# Robot that paints lines on sports fields

**Who needs it**
- Sports clubs and town grounds teams that mark pitches every week. They own the machine, run it themselves and pay for its repairs.
- It frees one person from hours of stringing out and pushing a marker.

**What it does**
- Follows a stored pitch plan by corrected satellite positioning, with lines within 25 mm of the plan.
- Carries 8 L of water-based paint (11 kg). One filling marks a football pitch, about 750 m of line.
- Paints lines 50 to 120 mm wide with clean edges, on grass up to 30 mm high. Width is set without tools.
- Never rolls on the line it is painting.
- Drives at 2 km/h for 2 h on a charge. Batteries are changed by hand.

**Where it works**
- Drives on banks of 15 degrees, and stays put there with the power off.
- At least 50 mm of air under the body. Whatever runs lower must ride over a 25 mm bump.
- Hosed down after use: IPX5. Air from 5 to 45 °C.
- Survives 500 N on a wheel from a kerb, from ahead or below; 150 N from a hand leaning on whatever sticks out; a 100 N knock on the spray head.
- The emergency stop still works with one fault in it.

**Limits**
- At most 750 x 750 mm in plan and 500 mm high, for gates and estate cars.
- At most 25 kg without paint, so that one person can lift it.

**Making and service**
- 1,500 a year, at a middle price.
- We build outdoor machines. Moulds must open straight: slides and unscrewing cores don't pay at this number.
- Wheels and spraying parts are replaced with hand tools, without opening the electronics.

## Design

**What the brief asks of the machine**

At the limits it weighs 25 + 11 = 36 kg. A 15 degree bank pulls with 36 x 9.81 x sin 15° = 91 N, and turf drags with about a tenth of the weight, 34 N. With 105 mm wheels that is 125 x 0.105 / 2 = 6.6 N m a wheel. 2 km/h is 51 rpm.

**1. The nozzle stands on the axle line, outside the wheel**

- A nozzle behind the tail swings sideways at every steering correction: 250 mm behind the axle, 1 degree moves it 4 mm. On the axle line, steering gives it no sideways speed.
- It lies 316 mm from the middle, and the tyre ends at 232 mm. The widest line reaches 60 mm inward, so 24 mm of dry grass stay beside the tyre.

**2. Two driven wheels, with casters leading**

- Four fixed wheels would scrub the turf in turns. Two driven wheels steer by their difference in speed.
- The casters lead, so that braking leans the machine on them. With the driven wheels in front, a hard stop could lift the casters.
- The batteries lie 212 mm and the paint 155 mm ahead of the axle. I estimate the empty machine's centre of mass 88 mm ahead: 21.85 x 9.81 x 0.088 = 19 N m hold the nose down, against 14 N m from both drives at their rating. A hard start also tips back the mass above the axle, and their peak is 28 N m, so the motor drivers must ramp the torque: reaching 2 km/h in 1 s takes the empty machine (12 + 21) x 0.105 = 3.5 N m on the flat.

**3. 8 L without a tall machine**

- A fixed tank must be rinsed inside the robot. A canister lifts out for filling and washing.
- Standing wholly on the deck it would hold barely 8 L, with no air above the paint. A foot 212 mm long hangs through the deck and brings it to about 8.4 L.
- The nozzle gives 0.25 L/min at 3 bar. 8 L last 32 minutes, or 1,070 m at 2 km/h. The pump's bypass flows back and stirs the paint.

**4. Wheel drives that take the knocks themselves**

- Each 24 V, 60 W motor has a 50:1 planetary reducer: 7 N m rated, 14 peak. Its spring brake holds 15 N m at the wheel; the bank asks for 4.8.
- The motor's shaft ends 41.5 mm short of the tyre's middle, so the wheel gets a shaft and a bearing of its own. The double-row bearing sits 44.5 mm outside the chassis and the tyre's middle at 71 mm, so the overhang is 26.5 mm.
- The chassis is one bent sheet of 3 mm S355, whose side flanges carry the drives. 500 N under a wheel bends the flange with 36 N m over 108 mm of width: about 220 MPa, or 300 of its 355 with the load at the tyre's outer edge. 5052 aluminium of that thickness would yield.

**5. Casters from one bent rod**

- A two-sided fork needs a separate stem and axle. A 10 mm rod on one side of the wheel is stem, leg and axle in one: bent, threaded, then hardened.
- A 500 N kerb hit acts 68.5 mm below the lower swivel bearing: 34 N m / 98 mm³ = 350 MPa. 42CrMo4 hardened to 34 HRC leaves a factor of about 2.5.

**6. Clean edges at any width**

- One nozzle for each width would still leave soft edges. A 110 degree fan is cut by two 130 mm discs, whose carriers slide 35 mm each under wing nuts.
- The fan is 120 mm wide 42 mm below the tip. With the tip at its highest, 80 mm, that suits grass up to 38 mm. For narrow lines the nozzle is lowered; left high, it would wet the heads of the disc axles below about 73 mm of width.
- The discs run 4 mm over the floor. A curved slot in each arm lets them rise by 14 degrees, over a bar of 30 mm.
- An actuator with 25 mm of stroke lifts them by just under 50 mm between lines. Their weight asks for less than 20 N of its rated 100.
- They don't give way backward. If one snags while the robot backs, the drives' rated 133 N become 133 x 148 / 53, or about 375 N, on the cross rod. At its clip hole that is 375 x 55 / 31 = 670 MPa, so the 8 mm rod is 420 stainless at 50 HRC. The actuator holds 750 N. At the drives' peak the load doubles, so the drivers must cap it in reverse.

**7. An arm that is leaned on**

- A 150 N hand near the tip gives 38 N m at the plug hole of the 5 mm steel bracket: 150 MPa. The 4 mm tower wall behind it sees about 125 MPa, if its full width bears.
- Four wing nuts, a plug and a push-in hose free the whole arm.

**8. Water: shed it outside, seal it inside**

- Sealing the whole body would mean a gasket round its entire seam, disturbed at every service. The shells only shed water, and the underbody drains.
- Boards and computer sit in one die-cast box with a gasket, a vent and thirteen M12 sockets. Different codings and pin counts leave only left and right twins that can be swapped.
- The antenna has its own sealed dome on top, with open sky.

**9. Power and stopping**

- Two packs of 95 Wh slide out at the left. At an average of 90 W they last 2.1 h. Each gives 15 A, so one alone can bear the peak.
- Each contact of the stop button feeds one of two relays in series. Either cuts the drives and shuts the brakes.

**Making, at 1,500 a year**

- *Hood, skirt, underbody, dome, arm cover:* moulded ASA, which stands sunlight. Walls have draft, and openings in the sides run out to an edge; two holes in the hood's walls are drilled.
- *Chassis, tower, battery bay, brackets:* laser-cut and bent, with clinch nuts, clinch studs or tapped holes, so that they are fastened from one side. No press tools.
- *Canister:* blow moulded HDPE. *Cap:* moulded plain, with its thread cut on the lathe.
- *Electronics box:* die-cast aluminium, drilled and tapped in a jig.
- *Drive wheel hubs:* moulded glass-filled nylon round a keyed stainless insert, with the rubber tyre moulded on.
- *Shafts, housings, inserts, pins:* turned. *Carriers and clevis:* milled.
- *Bought:* motors, actuator, pump, valve, nozzle, batteries, radar, camera, receiver, computer, bearings, seals, connectors.

**Leads and hoses**

- Leads from below pass the deck through three 40 mm grommets, wide enough for their plugs.
- The arm's two leads cross the tyre in P-clips tight under the plate.
- The hood lifts by 180 mm on loops in its four leads and the suction hose, which are then unplugged.

**Assembly**

1. Press the nuts into the chassis; fit motors, bearing housings and shafts.
2. Screw radar, pack guide and battery bay into the underbody, and the underbody to the chassis. Add pump, casters and wheels.
3. Fit skirt and canister tray.
4. Build box and arm bracket onto the tower, lower it in and plug in the leads.
5. Fit the hood with dome, switches, camera and strainer.
6. Clamp on the arm; add batteries and canister.

A drive wheel comes off with one screw, a caster wheel with one nut. For the right drive wheel the arm is taken off first, as the inner disc arm stands in its way. None of this opens the box.

**Check against the brief**

- Plan and height: met, 655 x 656 x 453 mm, over the arch of the suction hose, of 750 x 750 x 500.
- Mass: met, 21.85 of 25 kg.
- Paint and pitch: met on volume, 8 L and 1,070 m. The wet film on the widest line is only about 0.06 mm, so cover is to be tested.
- 25 mm accuracy: to be tested.
- Width 50 to 120 mm, without tools: met. Grass of 30 mm: met, up to 38 mm. Edge quality: to be tested.
- Off its own line: met, by 24 mm.
- 2 km/h: met, 53 rpm even on an empty pack. 2 h: 2.1 h on paper, which is thin; to be tested. Cold or age that takes a tenth leaves 1.9 h, so larger packs are needed. Batteries changed by hand: met.
- Bank: torque isn't shown, as 6.6 of 7 N m rests on a guessed drag. That has to be measured; above 0.12 of the weight it takes stronger motors. The brakes hold with 15 N m against 4.8. Grip on wet grass and tipping are to be tested. Parked nose down, the braked wheels bear at most 69% and need a grip of at least 0.39; short of that, their lugs must change. A brake stop while backing down a bank may briefly lift the casters, or tip the empty machine over: both brakes give up to 2 x 15 = 30 N m, and at most 19 hold its nose down. So the controller, which reads the slope from its IMU, must never back down a bank, but turn and go down nose first, which costs room for the turn. That software isn't in the model yet.
- Ground clearance: met, 57 mm under the battery screws. Bump: the nozzle's lowest tip, at 30 mm, clears it, and driving forward the discs clear 30 mm. From a standstill both casters at once miss it: the push eases the load on them from 101 to 80 N, but must still reach 80 x 38.7 / 17.5 = 177 N. With 242 N on the driven wheels that takes a grip of 0.73, more than turf can be counted on to give. The caster wheels must be larger, and a run-up is to be tested; in reverse the lowered discs would catch on it, so the controller must lift them before it backs, to 4 + 49 = 53 mm over the floor, which clears it.
- IPX5 and 5 to 45 °C: to be tested.
- Kerb: the shaft, at 26 N m / 331 mm³ = 80 MPa, and the caster leg hold, and the flange holds a hit from below if 108 mm of it bear. The flange under a hit from ahead, the share that reaches the motor's own bearing, and the deck round the caster housing are to be worked out, then tested.
- Leaning hand: the arm's metal holds if the tower's full width bears; the strainer on the hood, and whether the empty machine keeps its left wheel down, are to be tested. The hand tips it with 28 N m over the right wheels; 36 would hold it if the arm didn't draw its mass to the right, so its balance must be worked out, and ballasted if short. Knock on the spray head: met, 17.4 N m / 98 mm³ = about 180 MPa of 355 at the top of its bracket's slot, at the lowest setting.
- Stop with one fault: met by the circuit; to be proved on every machine.
- Straight moulds and hand-tool service: met.
- Middle price: not costed.

design.py (build123d, millimetres) builds the pieces and their assembly, and ends with product, the parts list, where each made piece names the folder of its shop programs. Its other words: bodies: what moves as one, the first standing still; joins: how the copies of a body hold; joints: a tree, each at 0 in the pose drawn; loops: pins that close a linkage; rolls: how it runs on the floor; cables: drawn only; order: each copy with the way it comes from, and how far; show: about six seconds of the product at work; along: threaded on before the wire is fixed; carries: the load of its use; yearly: how many are made in a year; spec: the ratings, loads, sizes and flows of such a product; drives: what moves each axis; tools: tool points with their payload; tolerances: datums, sizes and fits that matter, by piece. Part 1 of 4:

FILE: design.py
"""Field line marking robot: two driven wheels, two casters, an 8 L paint canister and a spray head on a side arm."""

import functools
import math

from build123d import *


# The drive axle lies over y = 0. The robot drives toward -y, nose and casters first, so that the discs trail behind their pivots
# and braking leans it on the casters. Right and left are as seen facing its nose: the spray arm stands out on the right, +x.
SIDES = (1, -1)
UP = (Align.CENTER, Align.CENTER, Align.MIN)
CLEAR = {3: 3.4, 4: 4.5, 5: 5.5, 6: 6.6, 8: 9}  # clearance holes
CLINCH_HOLE = {3: 4.2, 4: 5.4, 5: 6.4}
TAPPING_D, TAPPING_PILOT, TAPPING_CLEAR = 3.5, 2.8, 3.9
DRAFT = 1.5


def mirrored(points):
    """The points and their twins across the middle of the robot."""
    return [(side * p[0], *p[1:]) for p in points for side in SIDES]


def ring(radius, count, start=0):
    return [(radius * math.cos(a), radius * math.sin(a)) for a in (math.radians(start + 360 * k / count) for k in range(count))]


def corners(size, at=(0, 0), inset=0):
    return [(at[0] + i * (size[0] / 2 - inset), at[1] + j * (size[1] / 2 - inset)) for j in SIDES for i in SIDES]


def tan(degrees):
    return math.tan(math.radians(degrees))


# Body shells
WALL = 3
EDGE_R = 6
SKIRT_Z, SEAM_Z = 146, 213
LOW_LEDGE_Z, LEDGE_Z, RIM_Z, TOP_Z = 246, 262, 307, 312
NOSE_Y, END_Y = -459, 190
NOSE, CHEEK, SHOULDER, HIP = (105, NOSE_Y), (136, -433), (183, -322), (209, -104)  # plan at the seam, from the casters
WAIST, HAUNCH, TAIL = (146, -35), (146, 106), (80, END_Y)
KNEE_Z, BROW, CREST, RIM_CORNER = 242, (121, -424, 289), (125, -294), (172, -234)
TOP_FRONT_Y, TOP_SIDE, TOP_BACK, TOP_END = -31, (134, 43), (86, 117), (30, 160)
NOSE_TOE, WELL_TOE, HIP_TOE = ((126, -420), (146, -310)), ((144, -312), (176, -264)), ((175, -300), (187, -100))
TAIL_SCREW, SCOOP_R = (54, 176, 232), 8  # in a scoop that drains to the rear
HOOD_SCREWS, HOOD_WASHER = [(153, -344, LEDGE_Z), (193, -108, LOW_LEDGE_Z), TAIL_SCREW], (4.3, 9, 0.8)
LIP_H, LIP_T, LIP_GAP = 4, 2.2, 0.6  # on the skirt, inside the hood's rim
ARCH_R, ARCH_X = 117, 174
TUB_Z, TUB_NOSE, TUB_CHEEK, TUB_SHOULDER = 104, (96, -426), (124, -395), (161, -294)
CHIN_X, CHIN_Y, CHIN_Z = 61, (-453, -420), 81
CHIN_STEP_Z, CHIN_STEP = 97, 1.5  # the line along its sides is a step, since a groove wouldn't leave the mould
SUMP_Y, SUMP_Z = 46, 63  # room for the gear motors
SKIRT_LEAN = 2.5
SKIRT_CUPS = mirrored([(112, -292), (114, -56), (86, 138)])
TUB_CUPS = mirrored([(30, -400), (114, -312), (116, -73), (86, 80)])
NOTCH_Y, NOTCH_Z = (-18, 57), 253  # the arm bracket passes the hood here
BUTTON_X, BUTTON_Y = 111, -6
CAMERA_Z = 258  # it looks back at the fresh line
RADAR, RADAR_Y = (60, 18, 30), -437  # it looks ahead through the wall of the chin
RADAR_SCREWS = mirrored([(20, RADAR_Y)])
STRAINER_AT, RETURN_AT, OUTLET_AT = (58, -409, 294), (110, -415), (203, -164, 222)
STRAINER_BOSS = 15  # through the hood
HOSE_D, BULKHEAD_D = 8, 14

# Canister
CAN_Y, CAN_L, CAN_W, CAN_WALL = -155, 308, 141, 1.8
CAN_TOP, HANDLE_TOP, HANDLE_W, HANDLE_BAR = 339, 381, 54, 20
NECK_X, COLLAR_D, NECK_TOP = 82, 69, 371
COLLAR_TOP, NECK_D, NECK_PITCH, NECK_THREAD, NECK_TURNS = 345, 66, 6, 2.5, 2.5
BEADS, BEAD_W, BEAD_DEEP, BEAD_Z = (-90, -30, 30, 90), 14, 6, (162, 288)  # keep the long sides from bulging
CAP_D, CAP_Z, CAP_PORT = 77, (343, 376), 15
TRAY_WALL, TRAY_TOP, TRAY_PLAY, WELL_PLAY = 2.5, 302, 2, 3
CAN_FOOT, TRAY_Z, TRAY_DRAIN = 106, 120, (78, CAN_Y)  # the foot reaches down through the deck, so that 8 L leave 5 % of air
TRAY_SCREWS = mirrored([(120, CAN_Y - 42), (120, CAN_Y + 42)])

# Dome
DOME_Y, DOME_R, DOME_Z, DOME_TOP, DOME_SHOULDER, DOME_WALL = 72, 98, 335, 389, 38, 2.5
BASE_R, BAND_Z = 85, 328
SEAL_GROOVE, SEAL_SQUEEZE, SEAL_STRETCH = 4, 1.5, 0.3  # depth of the groove; what the dome takes off the ring's height, and the spigot adds to its radius
SEAL_R = DOME_R - 0.5  # squeezed, the ring bulges out flush with the dome
DOME_BOSS_R, DOME_BOSS_Z, FOOT_R, PLANE_Z = 76, 344, 50, 336
FOAM_R, FOAM_T, FOAM_SEAT = (56, 66), 1.5, 1  # the ring that seals the base to the hood, and the depth of its seat
DOME_LEAD_HOLE, RECEIVER_HOLES = 16, (36, 60)

# Chassis and tower
SHEET, BEND_R = 3, 3
DECK_Z, CHASSIS_X, CHASSIS_Y, FLANGE_Z = 140, 135, (-418, 154), 119
TOWER_X, TOWER_Y, TOWER_Z, TOWER_T, FOOT_X = 131, (-34, 104), 216, 4, 98
TOWER_SCREWS = mirrored([(108, -24), (108, 94)])
GROMMETS, GROMMET_D = [(x, -50) for x in (52, -52, 0)], 40  # wide enough for the plugs of motors and packs
TAIL_WINDOW = ((-66, 66), (44, 128))  # takes weight off the tail
PUMP_AT, PUMP_FEET = (-15, -292), (44, 38)

# Battery bay, in its own frame: the origin lies on the floor under its back wall, and the packs come out along +y
BAY_AT = (2.5, -212, 63)  # low and far ahead of the axle, where the packs hold the nose down; the door is in the left side
BAY_X, BAY_L, BAY_H, BAY_T = 52, 155.5, 53, 2
BAY_SUMP = (78, 60)  # the underbody round it: half its width, and the robot's x at its closed end
BAY_SCREWS = mirrored([(63, 20), (63, 132)])
DOOR_X, DOOR_Z, LATCH_X, LATCH_Z = 72, (0.6, 75.6), 64, 36
LANYARD_POST = (63, 110, 13)
PACK, PACK_X = (48, 150, 50), 25.5
GUIDE_FOOT, GUIDE_WEB, GUIDE_Y, GUIDE_NOSE = (12, 11), (2, 28), (6, 142), 14  # width and height of each; the length of the pointed end
GUIDE_SCREWS, GUIDE_THREAD = [(0, 22), (0, 116)], (8.2, 9.5)  # depth of the thread, and of its drill

# Drives
AXLE_Z, WHEEL_X, WHEEL_W, LUGS, LUG_H, RIM_R = 105, 180, 52, 24, 7, 90
MOTOR_D, MOTOR_L, MOTOR_PILOT, MOTOR_SHAFT, MOTOR_PCD = 56, 115, 34, 14, 46
HOUSING_D, HOUSING_L, HOUSING_GRIP = 58, 60, 32
SEAT_Z, CIRCLIP_Z, BEARING_Z, SEAL_Z = 34, 36.6, 38, 53  # along the axle from the chassis
SHAFT_D, COUPLING_D, COUPLING_Z, SHAFT_END = 15, 26, (3.5, 34), 91.5
HUB_Z, KEY_Z, SET_SCREW_Z = (63, 92), 77, 17
MOTOR_SCREWS = ring(MOTOR_PCD / 2, 4, 45)
HOLDING_SCREWS = ring(MOTOR_PCD / 2, 2, 90)  # hold the motor by itself; their heads clock the bearing housing

# Casters
CASTER_X, CASTER_Y, TRAIL, CASTER_R, CASTER_W = 85, -376, 24, 42.5, 42
LEG_D, LEG_BEND, LEG_OUT, LEG_Z, STEM_TOP, AXLE_END, LEG_THREAD = 10, 15, 35, 92, 179, 30, 16
SWIVEL_Z, SWIVEL_D, SWIVEL_FLANGE, SWIVEL_PCD = (111, 165), 32, (58, 6), 48
CASTER_RIM, CASTER_FACE, CASTER_SPAN, CASTER_BOSS_R = 32, 20, 10, 21.5

# Spray arm
ARM_TOP, ARM_BOTTOM, COVER_T, PLATE_T, BRACKET_T, BRACKET_R = 245, 217, 2.5, 4, 5, 7.5
PLATE_Z = ARM_TOP - COVER_T - PLATE_T
ARM_PLAN = [(238, -127), (386, -127), (421, -98), (420, 9), (362, 65), (162, 65), (163, -42)]
ARM_BROW = (-111, 230)  # where the front chamfer meets the top and the wall
ARM_STUDS = [(x, y) for x in (178, 225) for y in (-8, 47)]
BRACKET_SCREWS = [(y, z) for y in (-6, 45) for z in (172, 198)]
BROW_HOLE = (392, -114)
PLUG_AT = (152.5, 20)
LEAD_Y, LEAD_CLIPS_X, LEAD_D = -34, (174, 218, 262), 3.5  # the arm's two leads cross the tyre tight under the plate
HEAD_X, LINE_W = 316, (50, 120)
WIDTH_TRAVEL = (LINE_W[1] - LINE_W[0]) / 2
DISC_D, DISC_T, DISC_Z, DISC_SEAT = 130, 1.5, 69, 16
LINK_X, LINK_T = LINE_W[1] / 2 + 4, 5  # inner face of a disc arm, from the nozzle
PIN_D, PIN_FLANGE, BUSH_D, BUSH_FLANGE = 10, (20, 2), 12, (18, 1)
CARRIER_X, CARRIER, STUD_IN = LINK_X + LINK_T + PIN_FLANGE[1] + BUSH_FLANGE[1], (22, 22, 32), 5
OVERHANG, TONGUES = (16, 6), [(-13, -6), (16, 19)]  # the carrier's reach over the disc arm and its depth; centres of the tongues' ends
PIVOT, CROSS, ROD_D = (-89, 217), (-118, 92), 8
STROKE, FLOAT = 25, 14
RAM_PIVOT, CLEVIS_SCREW, RAM_EYE = (-19, 222), 20, 12
RAM_L = math.dist(RAM_PIVOT, CROSS)
RAM_LEAN = math.degrees(math.atan2(RAM_PIVOT[0] - CROSS[0], RAM_PIVOT[1] - CROSS[1]))
CLIP_X = 11.2
NOZZLE_SCREWS = [(315, 47), (342, 47)]
NOZZLE_Z, SLIDE_Y, SLIDE_W, SLIDE_STUDS, VALVE_SCREWS = (30, 80), 19, 22, (180, 204), [(0, 105), (0, 115)]
NOZZLE_BRACKET_W = 30
HOSE_HOLE = (324, 5)

# Electronics box
BOX_Y, BOX, BOX_RIM, BOX_FLANGE, LID_T, GASKET_T = 52, (176, 144), 57, (10, 6), 3, 1.5
BOARD_Z, BOARD_T = 15, 1.6
CONTROL_BOARD, CONTROL_AT, DRIVER_BOARD, DRIVER_X = (164, 66), (0, 34), (80, 64), 42
DRIVER_AT = mirrored([(DRIVER_X, -34)])
BOARD_HOLE_IN = 4
CONTROL_HOLES = [*corners(CONTROL_BOARD, inset=BOARD_HOLE_IN), *corners((60, CONTROL_BOARD[1] - 2 * BOARD_HOLE_IN))]
DRIVER_HOLES = corners(DRIVER_BOARD, inset=BOARD_HOLE_IN)
BOX_FEET = mirrored([(60, -44), (60, 38)])
LID_SCREWS = mirrored([(BOX[0] / 2 + 5, -64), (BOX[0] / 2 + 5, 0), (BOX[0] / 2 + 5, 64), (32, -BOX[1] / 2 - 5), (32, BOX[1] / 2 + 5)])
PORT_HEIGHT, PACK_LANE, MOTOR_LANE, SENSOR_LANE = 34, 13, 39, 65
# Sealed sockets: the wall (its turn from +y), the place along it, and the turn of the plug's tail (0 along the wall, 90 down)
POWER_PORTS = {"right pack": (180, -PACK_LANE, 90), "left pack": (180, PACK_LANE, 90), "right motor": (180, -MOTOR_LANE, 90), "left motor": (180, MOTOR_LANE, 90)}
SIGNAL_PORTS = {"right sensors": (180, -SENSOR_LANE, 90), "left sensors": (180, SENSOR_LANE, 90), "arm": (-90, 2, 180), "radar": (-90, 50, 0), "pump": (90, -32, 180),
                "switch": (0, -60, -90), "camera": (0, -30, -90), "dome": (0, 30, -90), "stop": (0, 60, -90)}
PORTS, VENT, BUZZER = {**POWER_PORTS, **SIGNAL_PORTS}, (0, 0), (90, 30)
# Each function has an M12 coding or pin count of its own (IEC 61076-2), so that no plug goes into the socket of another: kind, insert and rating, ports
CODINGS = {"L": ("Power", "L, 5 pins, 63 V 16 A", ("right pack", "left pack")), "M": ("Power", "M, 6 pins, 63 V 8 A", ("right motor", "left motor")),
           "S": ("Power", "S, 3 pins, 63 V 12 A", ("pump",)), "T": ("Power", "T, 4 pins, 63 V 12 A", ("switch",)),
           "A12": ("Signal", "A, 12 pins, 30 V 1.5 A", ("right sensors", "left sensors")), "A8": ("Signal", "A, 8 pins, 30 V 2 A", ("arm",)),
           "A4": ("Signal", "A, 4 pins, 30 V 4 A", ("stop",)), "B": ("Signal", "B, 5 pins, 60 V 4 A", ("radar",)),
           "D": ("Signal", "D, 4 pins, 60 V 4 A", ("camera",)), "X": ("Signal", "X, 8 pins, 50 V 0.5 A", ("dome",))}
CONTROL_SOCKETS = {"right pack": (PACK_LANE, -26), "left pack": (-PACK_LANE, -26), "right drive": (DRIVER_X, -18), "left drive": (-DRIVER_X, -18),
                   "right brake": (DRIVER_X, -28), "left brake": (-DRIVER_X, -28), "pump": (-68, -18), "arm": (64, -17), "lift": (68, -9.5), "buzzer": (-68, 13),
                   "switch": (-62, 21), "computer": (-18, 21), "radar": (16, 21), "stop": (40, 21)}
DRIVER_SOCKETS = {"supply": (0, 21), "phases": (0, -11), "sensors": (0, -23)}
COMPUTER_HOLES, COMPUTER_H = (49, 58), 9
LIFT_BOARD, LIFT_AT = (44, 36), (60, -30)  # the actuator's driver hangs face down under the lid, which takes its heat
LIFT_HOLES, LIFT_SOCKET, LIFT_CHIP = corners(LIFT_BOARD, inset=BOARD_HOLE_IN), (0, -10), (0, 4)


# ---------------------------------------------------------------- features that many pieces share

def facet(a, b, z, lean):
    """A plane through the plan points a and b at height z, leaning inward by so many degrees; its normal points out."""
    out = Vector(b[1] - a[1], a[0] - b[0], 0).normalized()
    return Plane((*a[:2], z), z_dir=out * math.cos(math.radians(lean)) + Vector(0, 0, math.sin(math.radians(lean))))


def across(y, z, lean, way):
    """A facet that looks toward way * y."""
    return facet((way, y), (-way, y), z, lean)


def along(x, z, lean):
    """A facet that looks toward +x."""
    return facet((x, 0), (x, 1), z, lean)


def level(z, way=1):
    return Plane((0, 0, z), z_dir=(0, 0, way))


def slope(run, rise):
    return math.degrees(math.atan2(run, rise))


def faceted(facets, inset=0.0, radius=EDGE_R, sides=SIDES):
    """A convex block within the facets and their mirror images, with rounded edges, smaller all round by inset."""
    with BuildPart() as block:
        Box(1400, 1400, 1400)
        for f in facets:
            o, n = f.origin - f.z_dir * radius, f.z_dir
            for side in sides if abs(n.X) > 1e-6 else (1,):
                split(bisect_by=Plane((side * o.X, o.Y, o.Z), z_dir=(side * n.X, n.Y, n.Z)), keep=Keep.BOTTOM)
        offset(amount=radius - inset, kind=Kind.ARC)
    return block.part


def turned(*profile):
    """A solid of revolution about z from (radius, z) corners."""
    with BuildPart() as solid:
        with BuildSketch(Plane.XZ):
            Polygon(*profile, align=None)
        revolve(axis=Axis.Z)
    return solid.part


def sleeve(bore, outside, z0, z1, edge=0.0):
    """A ring along z, its outer edges broken by edge."""
    r = outside / 2
    skin = [(r - edge, z0), (r, z0 + edge), (r, z1 - edge), (r - edge, z1)] if edge else [(r, z0), (r, z1)]
    return turned((bore / 2, z0), *skin, (bore / 2, z1))


def boss(d, z0, z1, draft=DRAFT):
    """A drafted round boss, d across at z1, that widens toward z0."""
    return turned((0, z0), (d / 2 + abs(z1 - z0) * tan(draft), z0), (d / 2, z1), (0, z1))


def rib(z0, z1, inner, outer):
    """A drafted rib along x that stands on z0."""
    tip = 1.1 - abs(z1 - z0) * tan(0.75)
    return prism([(-1.1, z0), (1.1, z0), (tip, z1), (-tip, z1)], inner, outer, 0, Plane.YZ)


def pilot(mouth, end):
    """The cored hole for a thread-forming screw."""
    return boss(TAPPING_PILOT - 0.3, mouth, end, 0.55)


def prism(outline, z0, z1, radius=0.0, plane=Plane.XY):
    """An outline with rounded corners, drawn on a plane and extruded from z0 to z1 along its normal."""
    with BuildPart() as solid:
        with BuildSketch(plane.offset(z0)) as section:
            Polygon(*outline, align=None)
            if radius:
                fillet(section.vertices(), radius)
        extrude(amount=z1 - z0, dir=plane.z_dir)
    return solid.part


def block(x, y, z, radius=0.0):
    return prism([(x[0], y[0]), (x[1], y[0]), (x[1], y[1]), (x[0], y[1])], *z, radius)


def both_sides(half):
    """A closed outline from its +x half."""
    return [*half, *((-x, y) for x, y in reversed(half))]


def bent(path, thickness, radius):
    """The section of a bent sheet, from the corners of its middle line."""
    with BuildSketch() as section:
        with BuildLine():
            FilletPolyline(*path, radius=radius + thickness / 2)
        trace(line_width=thickness)
    return section.sketch


def holes(d, points, z0, z1, plane=Plane.XY):
    """Cuts round holes in the piece that is being built."""
    with Locations(*(plane.location * Pos(*p[:2], min(z0, z1)) for p in points)):
        Cylinder(d / 2, abs(z1 - z0), align=UP, mode=Mode.SUBTRACT)


def slot(a, b, width, z0, z1, plane=Plane.XY):
    """A slot between the centres a and b."""
    with BuildPart() as cutter:
        with BuildSketch(plane.offset(z0)):
            with Locations(((a[0] + b[0]) / 2, (a[1] + b[1]) / 2)):
                SlotCenterToCenter(math.dist(a, b), width, rotation=slope(b[1] - a[1], b[0] - a[0]))
        extrude(amount=z1 - z0)
    return cutter.part


def pattern(solid, points, mode=Mode.ADD):
    """Adds or cuts a feature at each of the points."""
    with Locations(*points):
        add(solid, mode=mode)


def cut(*solids):
    add(list(solids), mode=Mode.SUBTRACT)


FRONT_VIEW = Plane((0, 0, 0), x_dir=(1, 0, 0), z_dir=(0, -1, 0))  # sketch in x and z, normal -y
X, Y, Z = Vector(1, 0, 0), Vector(0, 1, 0), Vector(0, 0, 1)


def at(x, y, z, way=Z):
    """A place whose z axis points along way."""
    return Plane((x, y, z), x_dir=Y if abs(way.X) > 0.5 else X, z_dir=way).location


# ---------------------------------------------------------------- body shells, drawn in the robot's frame

FRONT, CORNER, CHEEK_WALL = across(NOSE_Y, SEAM_Z, 2, -1), facet(NOSE, CHEEK, SEAM_Z, 11), facet(CHEEK, SHOULDER, SEAM_Z, 7)
FLANK, HIP_WALL, END_WALL = facet(SHOULDER, HIP, SEAM_Z, 4), facet(HIP, WAIST, SEAM_Z, 6), across(END_Y, SEAM_Z, 4, 1)
CAMERA_SEAT = Plane((0, END_Y - (CAMERA_Z - SEAM_Z) * tan(4), CAMERA_Z), x_dir=(1, 0, 0), z_dir=END_WALL.z_dir)
OUTLET_SEAT = Plane(Vector(OUTLET_AT).project_to_plane(FLANK), z_dir=FLANK.z_dir)
WAIST_WALL, HAUNCH_WALL = facet(WAIST, HAUNCH, SEAM_Z, 4.5), facet(HAUNCH, TAIL, SEAM_Z, 4)
DOME_FEET = [(x, DOME_Y + y) for x, y in ring(FOOT_R, 3, 30)]
HOOD_GATE, BASE_GATE, GATE_RELIEF = (0, DOME_Y - 78), (0, DOME_Y + 20), (8, 0.6)  # each has a pocket for the stub of the other's sprue


@functools.cache
def hood_form(inset=0.0):
    """The outside of the hood as one solid, or the room within it."""
    floor = level(SEAM_Z - 20, -1)
    chin = across(NOSE_Y + 1, KNEE_Z, slope(BROW[1] - NOSE_Y - 1, BROW[2] - KNEE_Z), -1)
    bonnet = across(BROW[1], BROW[2], slope(CREST[1] - BROW[1], RIM_Z - BROW[2]), -1)
    nose_side = facet((BROW[0] - 4, BROW[1]), CREST, RIM_Z, 11)
    well_front, well_side = facet(CREST, RIM_CORNER, RIM_Z, 17), along(RIM_CORNER[0], RIM_Z, 5)
    nose = [floor, FRONT, chin, bonnet, CORNER, nose_side, across(RIM_CORNER[1], SEAM_Z, 0, 1), level(RIM_Z)]
    ledge = [floor, across(NOSE_Y + 14, SEAM_Z, 20, -1), CORNER, CHEEK_WALL, well_side, across(RIM_CORNER[1] + 30, SEAM_Z, 0, 1), level(LEDGE_Z)]
    hips = [floor, across(SHOULDER[1] - 40, SEAM_Z, 0, -1), CHEEK_WALL, FLANK, HIP_WALL, across(WAIST[1] + 10, SEAM_Z, 0, 1), level(LOW_LEDGE_Z)]
    well = [level(SEAM_Z + 12, -1), across(CREST[1] + 2, RIM_Z, 10, -1), well_front, well_side, HIP_WALL, across(TOP_FRONT_Y + 14, SEAM_Z, 0, 1), level(RIM_Z)]
    top = [floor, across(TOP_FRONT_Y, TOP_Z, 25, -1), WAIST_WALL, HAUNCH_WALL, END_WALL,
           facet(TOP_SIDE, TOP_BACK, TOP_Z, 55), facet(TOP_BACK, TOP_END, TOP_Z, 43), across(TOP_END[1], TOP_Z, 40, 1), level(TOP_Z)]
    # blends between the ledges and the walls above them
    nose_blend = [level(LEDGE_Z - 16, -1), across(BROW[1] + 14, LEDGE_Z, 20, -1), facet(*NOSE_TOE, LEDGE_Z, 48), CHEEK_WALL.offset(-4), across(CREST[1] + 20, LEDGE_Z, 0, 1), level(BROW[2] - 4)]
    well_blend = [level(LEDGE_Z - 18, -1), across(SHOULDER[1] - 50, LEDGE_Z, 0, -1), facet(*WELL_TOE, LEDGE_Z, 52), well_side.offset(-1.5), across(RIM_CORNER[1] + 10, LEDGE_Z, 0, 1), level(BROW[2] - 2)]
    hip_blend = [level(LOW_LEDGE_Z - 16, -1), across(HIP_TOE[0][1], LOW_LEDGE_Z, 0, -1), facet(*HIP_TOE, LOW_LEDGE_Z, 42), FLANK.offset(-4), HIP_WALL.offset(-2), across(WAIST[1] - 10, SEAM_Z, 0, 1), level(LEDGE_Z + 10)]
    x, y, z = TAIL_SCREW
    scoop = [level(z, -1), level(TOP_Z + 20), along(SCOOP_R, z, -DRAFT), across(y - SCOOP_R, z, -DRAFT, -1), across(END_Y + 30, z, 0, 1)]
    with BuildPart() as form:
        for facets in (nose, ledge, hips, well, top, nose_blend, well_blend, hip_blend):
            add(faceted(facets, inset))
        cut(*(Pos(side * x, 0) * faceted(scoop, -inset, 3) for side in SIDES))
        split(bisect_by=level(SEAM_Z - bool(inset)), keep=Keep.TOP)
    return form.part


def strainer_pad():
    return Pos(*STRAINER_AT[:2]) * boss(22, STRAINER_AT[2] - 5.5, STRAINER_AT[2], 5)


def strainer_boss():
    """The seat of the bulkhead nut, with ribs against a knock on the strainer."""
    top, seat = STRAINER_AT[2], STRAINER_AT[2] - STRAINER_BOSS
    with BuildPart() as star:
        with PolarLocations(0, 6, 30):
            add(rib(top + 2, seat, 10, 44))
        add(turned((0, seat + 1), (14, seat + 1), (43, top + 2), (0, top + 2)), mode=Mode.INTERSECT)
        add(boss(23, top, seat, 1))
    return Pos(*STRAINER_AT[:2]) * star.part & hood_form(WALL / 2)


def hood_moulding():
    with BuildPart() as hood:
        add(hood_form())
        cut(hood_form(WALL))
        add([strainer_pad(), strainer_boss()])
        pattern(boss(BULKHEAD_D + 0.2, STRAINER_AT[2] - STRAINER_BOSS, STRAINER_AT[2], 0.6), [STRAINER_AT[:2]], Mode.SUBTRACT)
        holes(HOSE_D + 1, [RETURN_AT], BROW[2] - 8, TOP_Z)
        cut(prism([corners((CAN_L, CAN_W), (0, CAN_Y), -WELL_PLAY)[k] for k in (0, 1, 3, 2)], RIM_Z - WALL - 1, TOP_Z, 8))
        cut(prism([(NOTCH_Y[0] - 1.5, SEAM_Z - 5), (NOTCH_Y[1] + 1.5, SEAM_Z - 5), (NOTCH_Y[1], NOTCH_Z), (NOTCH_Y[0], NOTCH_Z)], WAIST[0] - 12, WAIST[0] + 4, 3, Plane.YZ))
        for x, y, z in mirrored(HOOD_SCREWS):
            holes(5.5, [(x, y)], z - WALL - 1, z + 1)  # wide, for the scatter of two large mouldings
        holes(16.2, mirrored([(BUTTON_X, BUTTON_Y)]), RIM_Z, TOP_Z)
        holes(TAPPING_CLEAR, DOME_FEET, RIM_Z, TOP_Z)
        holes(DOME_LEAD_HOLE + 6, [(0, DOME_Y)], RIM_Z, TOP_Z)  # round the dome's grommet
        holes(GATE_RELIEF[0], [BASE_GATE], TOP_Z - GATE_RELIEF[1], TOP_Z)
    return hood.part


def make_hood():
    with BuildPart() as hood:
        add(hood_moulding())
        holes(12.2, [(0, 0)], -WALL - 1, 1, CAMERA_SEAT)
        holes(HOSE_D + 1, [(0, 0)], -WALL - 1, 1, OUTLET_SEAT)
    return hood.part


@functools.cache
def skirt_form(inset=0.0, top=SEAM_Z, bottom=SKIRT_Z):
    """The body's plan, carried down from the seam."""
    ends = [level(SKIRT_Z - 60, -1), level(SEAM_Z + 20)]
    walls = lambda *plan: [facet(a, b, SEAM_Z, SKIRT_LEAN) for a, b in zip(plan, plan[1:])]
    with BuildPart() as form:
        add(faceted([*ends, across(NOSE_Y, SEAM_Z, SKIRT_LEAN, -1), *walls(NOSE, CHEEK, SHOULDER, HIP, WAIST), across(WAIST[1] + 20, SEAM_Z, 0, 1)], inset))
        add(faceted([*ends, across(WAIST[1] - 40, SEAM_Z, 0, -1), *walls(WAIST, HAUNCH, TAIL), across(END_Y, SEAM_Z, SKIRT_LEAN, 1)], inset))
        split(bisect_by=level(top), keep=Keep.BOTTOM)
        split(bisect_by=level(bottom), keep=Keep.TOP)
    return form.part


SHELF_OPENING = both_sides([(98, -443), (124, -422), (140, -366), (134, -326), (94, -312), (94, -272), (163, -244), (163, -76), (96, -76), (96, -38), (139, -38), (139, 105)])


def skirt_cup():
    return boss(18, SEAM_Z - WALL, DECK_Z)


def skirt_cup_room():
    return boss(18 - 2 * 2.5, SEAM_Z + 1, DECK_Z + WALL)


def skirt_posts():
    """Posts for the hood's screws, with the holes for their inserts."""
    with BuildPart() as posts:
        for x, y, z in mirrored(HOOD_SCREWS):
            pattern(boss(10, SEAM_Z, z - WALL, 2), [(x, y)])
            holes(5, [(x, y)], z - WALL - 9.5, z)
    return posts.part


def skirt_lip():
    """It stands inside the hood's rim, locates the hood and keeps water out of the seam."""
    ends = [level(SEAM_Z - 20, -1), level(SEAM_Z + 20)]
    front = [FRONT, CORNER, CHEEK_WALL, FLANK, HIP_WALL, across(WAIST[1] + 20, SEAM_Z, 0, 1)]
    back = [across(WAIST[1] - 40, SEAM_Z, 0, -1), WAIST_WALL, HAUNCH_WALL, END_WALL]
    inside = lambda f: Plane(f.origin, z_dir=Vector(f.z_dir.X, f.z_dir.Y, -tan(2))).offset(-WALL - LIP_GAP - LIP_T)
    with BuildPart() as lip:
        add([faceted([*ends, *walls], WALL + LIP_GAP) for walls in (front, back)])
        cut(*(faceted([*ends, *map(inside, walls)], radius=2) for walls in (front, back)))
        split(bisect_by=level(SEAM_Z + LIP_H), keep=Keep.BOTTOM)
        split(bisect_by=level(SEAM_Z), keep=Keep.TOP)
    return lip.part


def make_skirt():
    with BuildPart() as skirt:
        add(skirt_form())
        cut(skirt_form(WALL, SEAM_Z - WALL, SKIRT_Z - 1))
        cut(prism(SHELF_OPENING, SEAM_Z - WALL - 1, SEAM_Z, 4))
        pattern(skirt_cup(), SKIRT_CUPS)
        pattern(skirt_cup_room(), SKIRT_CUPS, Mode.SUBTRACT)
        holes(CLEAR[5] + 1, SKIRT_CUPS, DECK_Z, DECK_Z + WALL)
        add([skirt_posts(), skirt_lip()])
        for x, y, z in mirrored(HOOD_SCREWS):
            pattern(boss(5, SEAM_Z - WALL, z - WALL - 12), [(x, y)], Mode.SUBTRACT)
        for side in SIDES:  # wheel arches
            holes(2 * ARCH_R, [(0, AXLE_Z)], side * ARCH_X, side * 2 * ARCH_X, Plane.YZ)
    return skirt.part


TUB_RIM, BAY_SUMP_Z = SKIRT_Z + WALL, BAY_AT[2] - WALL
BAY_SUMP_X = (BAY_AT[0] + BAY_SUMP[1]) / 2  # beside the bay, where its drain and the gate lie
BAY = Pos(*BAY_AT) * Rot(0, 0, 90)


def in_bay(points):
    """Places of the battery bay's frame in the robot's plan."""
    return [(BAY_AT[0] - p[1], BAY_AT[1] + p[0]) for p in points]


@functools.cache
def tub_form(inset=0.0):
    """The outside of the underbody below its rim, or the room within it."""
    lid, floor = level(TUB_RIM + 20), level(TUB_Z, -1)
    walls = lambda *plan: [facet(a, b, TUB_Z, -2) for a, b in zip(plan, plan[1:])]
    waist, haunch, tail = (WAIST[0] - 3.5, WAIST[1] - 5), (HAUNCH[0] - 3.5, HAUNCH[1] - 1), (TAIL[0] - 2, TAIL[1] - 3)
    with BuildPart() as form:
        add(faceted([lid, floor, across(TUB_NOSE[1], TUB_Z, -2, -1), *walls(TUB_NOSE, TUB_CHEEK, TUB_SHOULDER, (TUB_SHOULDER[0], -72), waist), across(waist[1] + 14, TUB_Z, 0, 1)], inset, 5))
        add(faceted([lid, floor, across(waist[1] - 50, TUB_Z, 0, -1), *walls(waist, haunch, tail), across(tail[1], TUB_Z, -2, 1)], inset, 5))
        add(faceted([level(TUB_Z + 12), level(SUMP_Z, -1), across(-SUMP_Y, SUMP_Z, -20, -1), across(SUMP_Y, SUMP_Z, -20, 1), along(waist[0] - 1, TUB_Z, -1.5)], inset, 5))
        add(faceted([level(TUB_Z + 12), level(BAY_SUMP_Z, -1), *(across(BAY_AT[1] + way * BAY_SUMP[0], BAY_SUMP_Z, -2, way) for way in SIDES), along(BAY_SUMP[1], BAY_SUMP_Z, -2),
                     facet((-TUB_SHOULDER[0], 1), (-TUB_SHOULDER[0], 0), TUB_Z, -2)], inset, 5, sides=(1,)))
        add(faceted([lid, level(CHIN_Z, -1), across(CHIN_Y[0], CHIN_Z, -1, -1), across(CHIN_Y[1], CHIN_Z, -1, 1), along(CHIN_X, CHIN_Z, -1)], inset, 4))
        add(faceted([lid, level(CHIN_STEP_Z, -1), across(CHIN_Y[0] + 1, CHIN_Z, -1, -1), across(CHIN_Y[1] - 1, CHIN_Z, -1, 1), along(CHIN_X + CHIN_STEP, CHIN_Z, -1)], inset, 3.5))
        split(bisect_by=level(TUB_RIM + bool(inset)), keep=Keep.BOTTOM)
    return form.part


def tub_flange():
    """The rim that closes the gap to the skirt."""
    with BuildPart() as flange:
        add(skirt_form(WALL + 1, TUB_RIM, SKIRT_Z))
        split(bisect_by=across(-ARCH_R, 0, 0, 1), keep=Keep.BOTTOM)
    return flange.part


def tub_cup_room():
    return boss(13, TUB_Z - 1, DECK_Z - SHEET - WALL, 3)


def caster_well_room():
    """The caster housing comes out downward through it."""
    return boss(SWIVEL_FLANGE[0] + 2, TUB_Z - 1, DECK_Z - SHEET - 0.5)


def doorway():
    """It is open downward and narrows upward, so that the mould needs no slide."""
    low, top = -WALL - 2, DOOR_Z[1] + 0.6
    with BuildPart() as room:
        add(prism(both_sides([(DOOR_X + 2, low - 9), (DOOR_X + 0.6, top)]), -BAY_L - 16, -BAY_L, 3, FRONT_VIEW))
        add(prism([(BAY_L + 0.7, low), (BAY_L + 16, low), (BAY_L + 16, top), (BAY_L + 5, top)], -BAY_SUMP[0], BAY_SUMP[0], 0, Plane.YZ), mode=Mode.INTERSECT)
    return BAY * room.part


def make_underbody():
    with BuildPart() as tub:
        add([tub_form(), tub_flange()])
        cut(tub_form(WALL))
        pattern(boss(18, TUB_Z + WALL, DECK_Z - SHEET, 3), TUB_CUPS)
        pattern(tub_cup_room(), TUB_CUPS, Mode.SUBTRACT)
        holes(CLEAR[5] + 1, TUB_CUPS, TUB_Z, DECK_Z)
        pattern(boss(SWIVEL_FLANGE[0] + 7, TUB_Z + WALL, DECK_Z - SHEET - 0.5), mirrored([(CASTER_X, CASTER_Y)]))
        pattern(caster_well_room(), mirrored([(CASTER_X, CASTER_Y)]), Mode.SUBTRACT)
        holes(10, [TRAY_DRAIN, (0, 0), (BAY_SUMP_X, BAY_AT[1]), *mirrored([(45, RADAR_Y)])], BAY_SUMP_Z, TUB_Z + WALL)  # drains
        holes(CLEAR[3], RADAR_SCREWS, CHIN_Z, CHIN_Z + WALL)
        notch = HOUSING_D / 2 + 1
        for side in SIDES:  # the bearing housings pass here
            cut(prism(both_sides([(notch, AXLE_Z - notch), (notch + 3, TUB_RIM + 40)]), side * CHASSIS_X, side * (CHASSIS_X + 12), 12, Plane.YZ))
        cut(doorway())
        holes(CLEAR[5] + 0.5, in_bay(BAY_SCREWS), BAY_SUMP_Z, BAY_AT[2])
        holes(CLEAR[4] + 0.5, in_bay(GUIDE_SCREWS), BAY_SUMP_Z, BAY_AT[2])
        pattern(boss(7.5, BAY_AT[2], BAY_AT[2] + LANYARD_POST[2], 1), in_bay([LANYARD_POST]))
        pattern(pilot(BAY_AT[2] + LANYARD_POST[2], BAY_AT[2]), in_bay([LANYARD_POST]), Mode.SUBTRACT)
    return tub.part


# ---------------------------------------------------------------- canister; its parting plane is x = 0 and its length lies along y

CAN_Z, TRAY_GATE = TRAY_Z + TRAY_WALL, (20, CAN_Y)
TRAY_SHELF, TRAY_ROOM = DECK_Z + TRAY_WALL, TRAY_WALL + TRAY_PLAY
CAN_RELIEF = 3.5  # under its shoulders, for the tray's screws, and under the middle of its foot
THREAD_Z, THREAD_W, THREAD_FLANK, THREAD_PLAY = CAP_Z[0] + 9, 3, 15, 0.5  # width at the root, flank angle, radial play


def tray_form(inset=0.0):
    """Its shoulders lie on the deck, and its well hangs through it."""
    walls = [level(TRAY_TOP + 20), *(across(CAN_Y + way * (CAN_W / 2 + TRAY_ROOM), DECK_Z, -1, way) for way in SIDES)]
    with BuildPart() as form:
        for z, half in ((DECK_Z, CAN_L / 2), (TRAY_Z, CAN_FOOT)):
            add(faceted([*walls, level(z, -1), along(half + TRAY_ROOM, z, -1)], inset, 8))
        split(bisect_by=level(TRAY_TOP + bool(inset)), keep=Keep.BOTTOM)
    return form.part


def make_canister_tray():
    with BuildPart() as tray:
        add(tray_form())
        cut(tray_form(TRAY_WALL))
        holes(CLEAR[5] + 1, TRAY_SCREWS, DECK_Z, TRAY_SHELF)
        holes(10, [TRAY_DRAIN], TRAY_Z, CAN_Z)
    return tray.part


def neck_thread(root, crest, z, turns):
    """A right-handed trapezoidal ridge between two radii, starting on +x at z. Its foot is sunk into the wall."""
    foot = root + math.copysign(0.5, root - crest)
    half = lambda r: THREAD_W / 2 - (r - root) * math.copysign(tan(THREAD_FLANK), crest - root)
    with BuildPart() as ridge:
        with BuildLine() as path:
            Helix(NECK_PITCH, NECK_PITCH * turns, foot, center=(0, 0, z))
        with BuildSketch(Plane.XZ):
            Polygon((foot, z - half(foot)), (crest, z - half(crest)), (crest, z + half(crest)), (foot, z + half(foot)), align=None)
        sweep(path=path.line, is_frenet=True)
    return ridge.part


@functools.cache
def canister_form(inset=0.0):
    end, flank = CAN_L / 2, along(CAN_W / 2, CAN_Z, 0)
    ends = lambda y0, y1, lean=0: [facet((0, y0), (CAN_W, y0 + 2.5), CAN_TOP, lean), facet((CAN_W, y1 - 2.5), (0, y1), CAN_TOP, 0)]
    flat = lambda z, way: Plane((0, 0, z), z_dir=(tan(1), 0, way))
    roof = along(HANDLE_W / 2, HANDLE_TOP, slope((CAN_W - HANDLE_W) / 2, HANDLE_TOP - CAN_TOP - 8))
    post = [level(CAN_TOP - 24, -1), flat(HANDLE_TOP, 1), roof, flank.offset(-0.4)]
    with BuildPart() as form:
        add(faceted([flat(TRAY_SHELF + CAN_RELIEF, -1), flat(CAN_TOP + 1, 1), flank, *ends(-end, end)], inset))
        add(faceted([flat(CAN_Z + CAN_RELIEF, -1), level(TRAY_SHELF + 18), flank, *ends(-CAN_FOOT, CAN_FOOT)], inset))
        add(faceted([level(TRAY_SHELF - 12, -1), level(TRAY_SHELF + 16), flank.offset(-3), *(across(way * CAN_FOOT, TRAY_SHELF, -45, way) for way in SIDES)], inset, 4))  # a blend
        for way, outer in zip((-1, 1), ends(0.4 - CAN_FOOT, CAN_FOOT - 0.4)):  # the foot stands on two pads
            add(faceted([level(CAN_Z, -1), level(CAN_Z + 20), flank.offset(-0.4), outer, across(way * 48, CAN_Z, -60, -way)], inset))
        add(faceted([*post, *ends(end - 25, end - 0.4)], inset))
        add(faceted([*post, *ends(-4, 33, 14)], inset))
        add(faceted([flat(HANDLE_TOP - HANDLE_BAR, -1), flat(HANDLE_TOP - 0.4, 1), along(HANDLE_W / 2 - 6, HANDLE_TOP, 0), across(16, 0, 0, -1), across(end - 8, 0, 0, 1)], inset))
        for y, way in ((38, 1), (end - 30, -1)):  # the bar flares into its posts
            flare = Plane((HANDLE_W / 2 - 6, y, 0), z_dir=(1, way, 0))
            add(faceted([flat(HANDLE_TOP - 0.8, 1), roof.offset(-0.8), flare, across(y, HANDLE_TOP - HANDLE_BAR, -45, way), across(y - way * 18, 0, 0, -way)], inset, 4))
        blend = [level(CAN_TOP - 16, -1), level(CAN_TOP + 10), flank.offset(-3)]
        add(faceted([*blend, across(-8, CAN_TOP + 1, 45, -1), across(37, CAN_TOP + 1, 45, 1)], inset, 4))
        add(faceted([*blend, across(end - 29, CAN_TOP + 1, 45, -1), across(end - 4, 0, 0, 1)], inset, 4))
        floor = CAN_W / 2 - BEAD_DEEP
        bead = [Plane((floor, 0, 0), z_dir=(-1, 0, 0)), along(CAN_W, 0, 0), *(Plane((floor, way * BEAD_W / 2, 0), z_dir=(-tan(30), way, 0)) for way in SIDES),
                *(Plane((floor, 0, z), z_dir=(-1, 0, way)) for z, way in zip(BEAD_Z, (-1, 1)))]
        pattern(faceted(bead, -inset, 3, sides=(1,)), [Rot(0, 0, turn) * Pos(0, y) for turn in (0, 180) for y in BEADS], Mode.SUBTRACT)
        rims = [edge for face in form.faces().filter_by(Plane.YZ) if abs(face.center().X) > floor for wire in face.inner_wires() for edge in wire.edges()]
        fillet(rims, EDGE_R - inset)
        collar, r, foot, step = COLLAR_D / 2 - inset, NECK_D / 2 - inset, CAN_TOP + 3.5 - 0.4 * inset, COLLAR_TOP - 0.4 * inset
        pattern(turned((0, foot - 8), (collar + 8, foot - 8), (collar, foot), (collar, step), (r, step + collar - r), (r, NECK_TOP + inset), (0, NECK_TOP + inset)), [(0, -NECK_X)])
        pattern(neck_thread(r, r + (0.4 if inset else NECK_THREAD), THREAD_Z, NECK_TURNS), [(0, -NECK_X)])
    return form.part


def make_canister():
    with BuildPart() as canister:
        add(canister_form())
        cut(canister_form(CAN_WALL))
    return canister.part


CAP_PORTS = [(0, CAP_PORT), (0, -CAP_PORT)]  # suction, return
CAP_BORE, CAP_UNDER, CAP_BAND = NECK_D + 2 * (NECK_THREAD + THREAD_PLAY), NECK_TOP + 1.5, (348, 362)  # the thread fills the band
CAP_THREAD_Z = THREAD_Z - THREAD_W + (NECK_THREAD + THREAD_PLAY) * tan(THREAD_FLANK) - 0.03  # its upper flank bears under the neck's first turn
CAP_GASKET, CAP_GASKET_T = (56, NECK_D + 0.6), 2  # its seat centres the neck's rim too
CAP_VENT, CAP_VENT_D = (22, 0), 4


def cap_form():
    with BuildPart() as form:
        add(turned((0, CAP_Z[0]), (CAP_D / 2 + 0.3, CAP_Z[0]), (CAP_D / 2, CAP_Z[1] - 11), (CAP_D / 2 - 0.5, CAP_Z[1] - 10.5), (CAP_D / 2 - 0.7, CAP_Z[1]), (0, CAP_Z[1])))
        fillet(form.edges().sort_by(Axis.Z)[-1], 2)
    return form.part


def cap_shell(*rooms):
    with BuildPart() as cap:
        add(cap_form())
        cut(*rooms)
        pattern(boss(BULKHEAD_D + 0.2, CAP_UNDER, CAP_Z[1], 1), CAP_PORTS, Mode.SUBTRACT)
        holes(CAP_VENT_D, [CAP_VENT], CAP_UNDER, CAP_Z[1])
    return cap.part


def cap_moulded_bore():
    return boss(CAP_GASKET[1], CAP_Z[0], CAP_UNDER, 0.5)


def make_cap():
    with BuildPart() as cap:
        add(cap_shell(sleeve(0, CAP_BORE, CAP_Z[0], CAP_UNDER - CAP_GASKET_T), cap_moulded_bore()))
        add(neck_thread(CAP_BORE / 2, NECK_D / 2 + THREAD_PLAY, CAP_THREAD_Z - NECK_PITCH, 4) & sleeve(0, CAP_D, *CAP_BAND))
    return cap.part


def make_cap_gasket():
    with BuildPart() as gasket:
        add(sleeve(*CAP_GASKET, 0, CAP_GASKET_T))
    return gasket.part


CAP_SOCKET = (3, 15)  # of a bulkhead socket: its hexagon above the cap, its thread below
WAND_D, WAND_THREAD = (6, 10), 10
WAND_TOP = CAP_Z[1] - CAP_SOCKET[1] + WAND_THREAD
WAND_L = WAND_TOP - CAN_Z - 8


def make_pickup_wand():
    with BuildPart() as wand:
        add(sleeve(*WAND_D, -WAND_L, 0))
    return wand.part


# ---------------------------------------------------------------- antenna dome, about its own axis at the robot's heights

DOME_BOSSES = ring(DOME_BOSS_R, 4, 45)
SPIGOT_R, LEDGE_R = (DOME_R - 8, DOME_R - 5.5), DOME_R - DOME_WALL - 0.2  # the seal's foot lies between the spigot and the ledge


def dome_form(inset=0.0):
    """A spherical crown that runs into a rounded rim."""
    small, rise = DOME_SHOULDER, DOME_TOP - DOME_Z + 1
    big = ((DOME_R - small) ** 2 + rise ** 2 - small ** 2) / (2 * (rise - small))
    turn, start = slope(DOME_R - small, big - rise), math.degrees(math.asin(1 / (small - inset)))
    with BuildPart() as form:
        with BuildSketch(Plane.XZ):
            with BuildLine():
                crown = CenterArc((0, DOME_TOP - big), big - inset, 90, -turn)
                rim = CenterArc((DOME_R - small, DOME_Z - 1), small - inset, start, 90 - turn - start)
                Polyline(crown @ 0, (0, DOME_Z), rim @ 0)
            make_face()
        revolve(axis=Axis.Z)
    return form.part


def make_dome():
    with BuildPart() as dome:
        add(dome_form())
        cut(dome_form(DOME_WALL))
        for place in DOME_BOSSES:
            add(Pos(*place) * boss(7.5, DOME_TOP, DOME_BOSS_Z, 1) & dome_form(DOME_WALL / 2))
        pattern(pilot(DOME_BOSS_Z, DOME_BOSS_Z + 21.5), DOME_BOSSES, Mode.SUBTRACT)
    return dome.part


def base_form():
    return turned((0, TOP_Z), (BASE_R, TOP_Z), (DOME_R - 0.1, BAND_Z - 4), (DOME_R, BAND_Z), (0, BAND_Z))


def base_well():
    return boss(8, TOP_Z, DOME_BOSS_Z - DOME_WALL, 1)


def base_pockets():
    """The seat of the foam ring, and the room for the hood's sprue."""
    return [sleeve(2 * FOAM_R[0] - 1, 2 * FOAM_R[1] + 1, TOP_Z, TOP_Z + FOAM_SEAT), Pos(0, HOOD_GATE[1] - DOME_Y) * sleeve(0, GATE_RELIEF[0], TOP_Z, TOP_Z + GATE_RELIEF[1])]

def make_dome_base():
    with BuildPart() as base:
        add(base_form())
        add(turned((0, BAND_Z), (SPIGOT_R[1], BAND_Z), (SPIGOT_R[1] - 0.2, DOME_Z + 4), (0, DOME_Z + 4)))
        cut(turned((0, TOP_Z + DOME_WALL), (BASE_R - 1, TOP_Z + DOME_WALL), (SPIGOT_R[0], BAND_Z - 7.6), (SPIGOT_R[0] + 0.3, DOME_Z + 4), (0, DOME_Z + 4)))
        cut(turned((SPIGOT_R[1], BAND_Z), (SPIGOT_R[1] + 0.1, BAND_Z - SEAL_GROOVE), (LEDGE_R - 0.1, BAND_Z - SEAL_GROOVE), (LEDGE_R, BAND_Z)))
        pattern(boss(12, TOP_Z + DOME_WALL, DOME_BOSS_Z, 1), DOME_BOSSES)
        pattern(base_well(), DOME_BOSSES, Mode.SUBTRACT)
        holes(TAPPING_CLEAR, DOME_BOSSES, TOP_Z, DOME_BOSS_Z)
        pattern(boss(7.5, TOP_Z + DOME_WALL, PLANE_Z, 1), ring(FOOT_R, 3, 30))
        for mouth in (TOP_Z, PLANE_Z):
            pattern(pilot(mouth, (TOP_Z + PLANE_Z) / 2), ring(FOOT_R, 3, 30), Mode.SUBTRACT)
        add(sleeve(2 * FOAM_R[0] - 2, 2 * FOAM_R[1] + 3, TOP_Z + DOME_WALL, TOP_Z + DOME_WALL + FOAM_SEAT))
        cut(*base_pockets())
        holes(DOME_LEAD_HOLE, [(0, 0)], TOP_Z, BAND_Z)
    return base.part


def make_dome_gasket():
    with BuildPart() as gasket:
        add(sleeve(2 * FOAM_R[0], 2 * FOAM_R[1], 0, FOAM_T))
    return gasket.part


def make_dome_seal():
    """Stretched onto the spigot with its foot in the groove, and squeezed between the dome's rim and the ledge right under it."""
    bore, foot, top = SPIGOT_R[1] - SEAL_STRETCH, BAND_Z - SEAL_GROOVE + 0.5, DOME_Z + SEAL_SQUEEZE
    with BuildPart() as seal:
        add(turned((bore, foot), (LEDGE_R - 0.3, foot), (LEDGE_R - 0.3, BAND_Z), (SEAL_R, BAND_Z), (SEAL_R, top), (bore, top)))
    return seal.part


PLANE_D, PLANE_T = 126, 1.5


def make_ground_plane():
    with BuildPart() as plane:
        Cylinder(PLANE_D / 2, PLANE_T, align=UP)
        holes(TAPPING_CLEAR, ring(FOOT_R, 3, 30), 0, PLANE_T)
        holes(12, [(0, 0)], 0, PLANE_T)
        holes(CLINCH_HOLE[3], corners(RECEIVER_HOLES), 0, PLANE_T)
    return plane.part


# ---------------------------------------------------------------- chassis, tower and battery bay

SWIVEL_SCREWS = [(x + u, y + v) for x, y in mirrored([(CASTER_X, CASTER_Y)]) for u, v in ring(SWIVEL_PCD / 2, 3, 90)]
PUMP_SCREWS = corners([2 * v for v in PUMP_FEET], PUMP_AT)
DECK_NUTS = [*SKIRT_CUPS, *TRAY_SCREWS, *TOWER_SCREWS, *PUMP_SCREWS]
TOP_NUTS = [*TUB_CUPS, *SWIVEL_SCREWS]  # for the screws that come from below
FLANGE_Y = (-350, TOWER_Y[1] - 4)


def make_chassis():
    x, z = CHASSIS_X - SHEET / 2, DECK_Z - SHEET / 2
    flat = CHASSIS_X - SHEET - BEND_R
    with BuildPart() as chassis:
        extrude(FRONT_VIEW.offset(-FLANGE_Y[1]) * bent([(-x, SUMP_Z), (-x, z), (x, z), (x, SUMP_Z)], SHEET, BEND_R), FLANGE_Y[1] - FLANGE_Y[0])
        lobe = AXLE_Z - 35
        add(prism([(FLANGE_Y[0], DECK_Z + 1), (FLANGE_Y[0], FLANGE_Z), (-54, FLANGE_Z), (-36, lobe), (36, lobe), (54, FLANGE_Z), (FLANGE_Y[1], FLANGE_Z), (FLANGE_Y[1], DECK_Z + 1)],
                  -CHASSIS_X, CHASSIS_X, 0, Plane.YZ), mode=Mode.INTERSECT)
        add(prism(both_sides([(90, CHASSIS_Y[0]), (116, -392), (flat - 3, FLANGE_Y[0] - 12), (flat - 3, FLANGE_Y[1] + 8), (90, CHASSIS_Y[1])]), DECK_Z - SHEET, DECK_Z, 5))
        through = (DECK_Z - SHEET, DECK_Z)
        holes(CLINCH_HOLE[5], [*DECK_NUTS, *TOP_NUTS], *through)
        holes(SWIVEL_D + 0.4, mirrored([(CASTER_X, CASTER_Y)]), *through)
        holes(GROMMET_D, GROMMETS, *through)
        well = [half + TRAY_ROOM + 1.5 for half in (CAN_FOOT, CAN_W / 2)]
        cut(block((-well[0], well[0]), (CAN_Y - well[1], CAN_Y + well[1]), through, 8), block(*TAIL_WINDOW, through, 12))
        holes(MOTOR_PILOT + 0.4, [(0, AXLE_Z)], -CHASSIS_X, CHASSIS_X, Plane.YZ)
        for d, screws in ((5, MOTOR_SCREWS), (4, HOLDING_SCREWS)):
            holes(CLEAR[d], [(v, AXLE_Z + u) for u, v in screws], -CHASSIS_X, CHASSIS_X, Plane.YZ)
    return chassis.part


def make_tower():
    x, low, high, t = TOWER_X - TOWER_T / 2, DECK_Z + TOWER_T / 2, TOWER_Z - TOWER_T / 2, TOWER_T
    with BuildPart() as tower:
        section = bent([(-FOOT_X, low), (-x, low), (-x, high), (x, high), (x, low), (FOOT_X, low)], t, t)
        extrude(FRONT_VIEW.offset(-TOWER_Y[1]) * section, TOWER_Y[1] - TOWER_Y[0])
        holes(CLEAR[5] + 1, TOWER_SCREWS, DECK_Z, DECK_Z + t)
        holes(12, TOWER_SCREWS, TOWER_Z - t, TOWER_Z)  # for the driver
        holes(CLEAR[5], [(u, BOX_Y + v) for u, v in BOX_FEET], TOWER_Z - t, TOWER_Z)
        holes(CLINCH_HOLE[5], BRACKET_SCREWS, TOWER_X - t, TOWER_X, Plane.YZ)
    return tower.part


SOCKET_Z, SOCKET_FLAT = PACK[2] / 2, 7.2


def socket_shank(play, z0, z1):
    """M16 with a flat on +y, which clocks a battery socket in its hole."""
    with BuildPart() as shank:
        add(sleeve(0, 16 + 2 * play, z0, z1))
        split(bisect_by=across(SOCKET_FLAT + play, 0, 0, 1), keep=Keep.BOTTOM)
    return shank.part


def make_battery_bay():
    x, low, high, t = BAY_X - BAY_T / 2, BAY_T / 2, BAY_H - BAY_T / 2, BAY_T
    start, end, foot = 8, BAY_L - 8, DOOR_X
    with BuildPart() as bay:
        extrude(FRONT_VIEW.offset(-end) * bent([(-foot, low), (-x, low), (-x, high), (x, high), (x, low), (foot, low)], t, t), end - start)
        back = bent([(start, high), (t / 2, high), (t / 2, 8)], t, t)  # carries the sockets
        extrude(Plane.YZ * back, BAY_X - 8, both=True)
        for side in SIDES:  # ears for the door's screws
            ear = bent([(side * x, end), (side * x, BAY_L - t / 2), (side * (foot + 2), BAY_L - t / 2)], t, t)
            extrude(Plane.XY.offset(LATCH_Z) * ear, 12, both=True)
        holes(CLINCH_HOLE[5], BAY_SCREWS, 0, t)
        holes(9.5, [LANYARD_POST], 0, t)
        pattern(socket_shank(0.1, -t, 0), [at(side * PACK_X, t, SOCKET_Z, Y) for side in SIDES], Mode.SUBTRACT)
        holes(CLINCH_HOLE[4], mirrored([(LATCH_X, LATCH_Z)]), -BAY_L, t - BAY_L, FRONT_VIEW)
    return bay.part


GUIDE_SECTION = both_sides([(GUIDE_FOOT[0] / 2, 0), (GUIDE_FOOT[0] / 2, GUIDE_FOOT[1]), (GUIDE_WEB[0] / 2, GUIDE_FOOT[1]), (GUIDE_WEB[0] / 2, GUIDE_WEB[1])])


def make_pack_guide():
    """It stands on z = 0 between the packs. Its web leads each pack to its socket; its foot stops one that is reversed or upside down."""
    foot, web, (start, end) = GUIDE_FOOT[0] / 2, GUIDE_WEB[0] / 2, GUIDE_Y
    with BuildPart() as guide:
        add(prism(GUIDE_SECTION, -end, -start, 0, FRONT_VIEW))
        add(prism(both_sides([(foot, start), (foot, end - GUIDE_NOSE), (web, end)]), 0, GUIDE_WEB[1]), mode=Mode.INTERSECT)
        holes(4, GUIDE_SCREWS, 0, GUIDE_THREAD[0])
        holes(3.3, GUIDE_SCREWS, 0, GUIDE_THREAD[1])
    return guide.part


DOOR_DEEP, DOOR_T, DOOR_H = 9, 2.5, DOOR_Z[1] - DOOR_Z[0]
DOOR_HOLES = mirrored([(LATCH_X, sum(DOOR_Z) / 2 - LATCH_Z)])
LANYARD_BOSS, EYE_T, EYE_L = (60, 26, -6), 0.8, 11


def door_form(inset=0.0):
    with BuildPart() as form:
        add(faceted([level(-10, -1), level(DOOR_DEEP), along(DOOR_X, 0, 2), across(-DOOR_H / 2, 0, 2, -1), across(DOOR_H / 2, 0, 2, 1)], inset, 3.5))
        split(bisect_by=level(0), keep=Keep.TOP)
    return form.part


def make_battery_door():
    """Its rim stands on z = 0 and its face looks along +z."""
    with BuildPart() as door:
        add(door_form())
        cut(door_form(DOOR_T))
        pattern(boss(11.2, DOOR_DEEP - DOOR_T, 0), DOOR_HOLES)
        pattern(boss(7.2, 0, DOOR_DEEP - DOOR_T, 1), DOOR_HOLES, Mode.SUBTRACT)  # room for the screws' retainers
        holes(CLEAR[4], DOOR_HOLES, 0, DOOR_DEEP)
        pattern(boss(7.5, DOOR_DEEP - DOOR_T, LANYARD_BOSS[2], 1), [LANYARD_BOSS[:2]])
        pattern(pilot(LANYARD_BOSS[2], DOOR_DEEP - 2), [LANYARD_BOSS[:2]], Mode.SUBTRACT)
    return door.part


PAD = (96, 40, 10)


def make_door_pad():
    with BuildPart() as pad:
        with BuildSketch():
            RectangleRounded(*PAD[:2], 4)
        extrude(amount=PAD[2])
    return pad.part


# ---------------------------------------------------------------- wheel drive; z runs out along the axle from the chassis

COUNTERBORE, CIRCLIP_GROOVE = 9.5, (33.7, 1.3)  # DIN 472 for a 32 mm bore
SEAT_D, BEARING_W, LAND_D = 32, 13, 28  # bearing 3002, and the land that it and the seal are pressed against
PRESS, PLASTIC_PRESS = 0.01, 0.1  # interference of a bearing in aluminium (K7), and in a moulding
HEAD_POCKET = (7.5, 5)  # over a holding screw's head
ACCESS_D, ACCESS_PITCH, ACCESS_PLUG_L = 8, 1, 8  # the tapped port under the set screw, which a taper plug (DIN 906 M8 x 1) shuts


def make_bearing_housing():
    spigot, seat, seal, land, r, groove = MOTOR_PILOT / 2, (SEAT_D - PRESS) / 2, SEAT_D / 2, LAND_D / 2, HOUSING_D / 2, CIRCLIP_GROOVE[0] / 2
    with BuildPart() as housing:
        add(turned((spigot + 0.5, 0), (r - 0.5, 0), (r, 0.5), (r, HOUSING_L - 0.5), (r - 0.5, HOUSING_L), (seal + 0.5, HOUSING_L), (seal, HOUSING_L - 0.5),
                   (seal, SEAL_Z), (land, SEAL_Z), (land, BEARING_Z + BEARING_W), (seat, BEARING_Z + BEARING_W), (seat, SEAT_Z), (spigot, SEAT_Z - 3), (spigot, 0.5)))
        cut(sleeve(0, 2 * groove, CIRCLIP_Z, CIRCLIP_Z + CIRCLIP_GROOVE[1]))
        holes(CLEAR[5], MOTOR_SCREWS, 0, HOUSING_L)
        holes(COUNTERBORE, MOTOR_SCREWS, HOUSING_GRIP, HOUSING_L)
        holes(HEAD_POCKET[0], HOLDING_SCREWS, 0, HEAD_POCKET[1])
        holes(ACCESS_D, [(0, SET_SCREW_Z)], 0, r, Plane.YZ)
    return housing.part


JOURNAL_D, JOURNAL_END = SHAFT_D + 0.005, BEARING_Z + BEARING_W - 0.5  # ground to the middle of 15 k5, for the bearing's turning inner ring
HUB_SEAT_D = SHAFT_D - 0.03  # the bearing slides over it, and the seal sleeve and the hub onto it
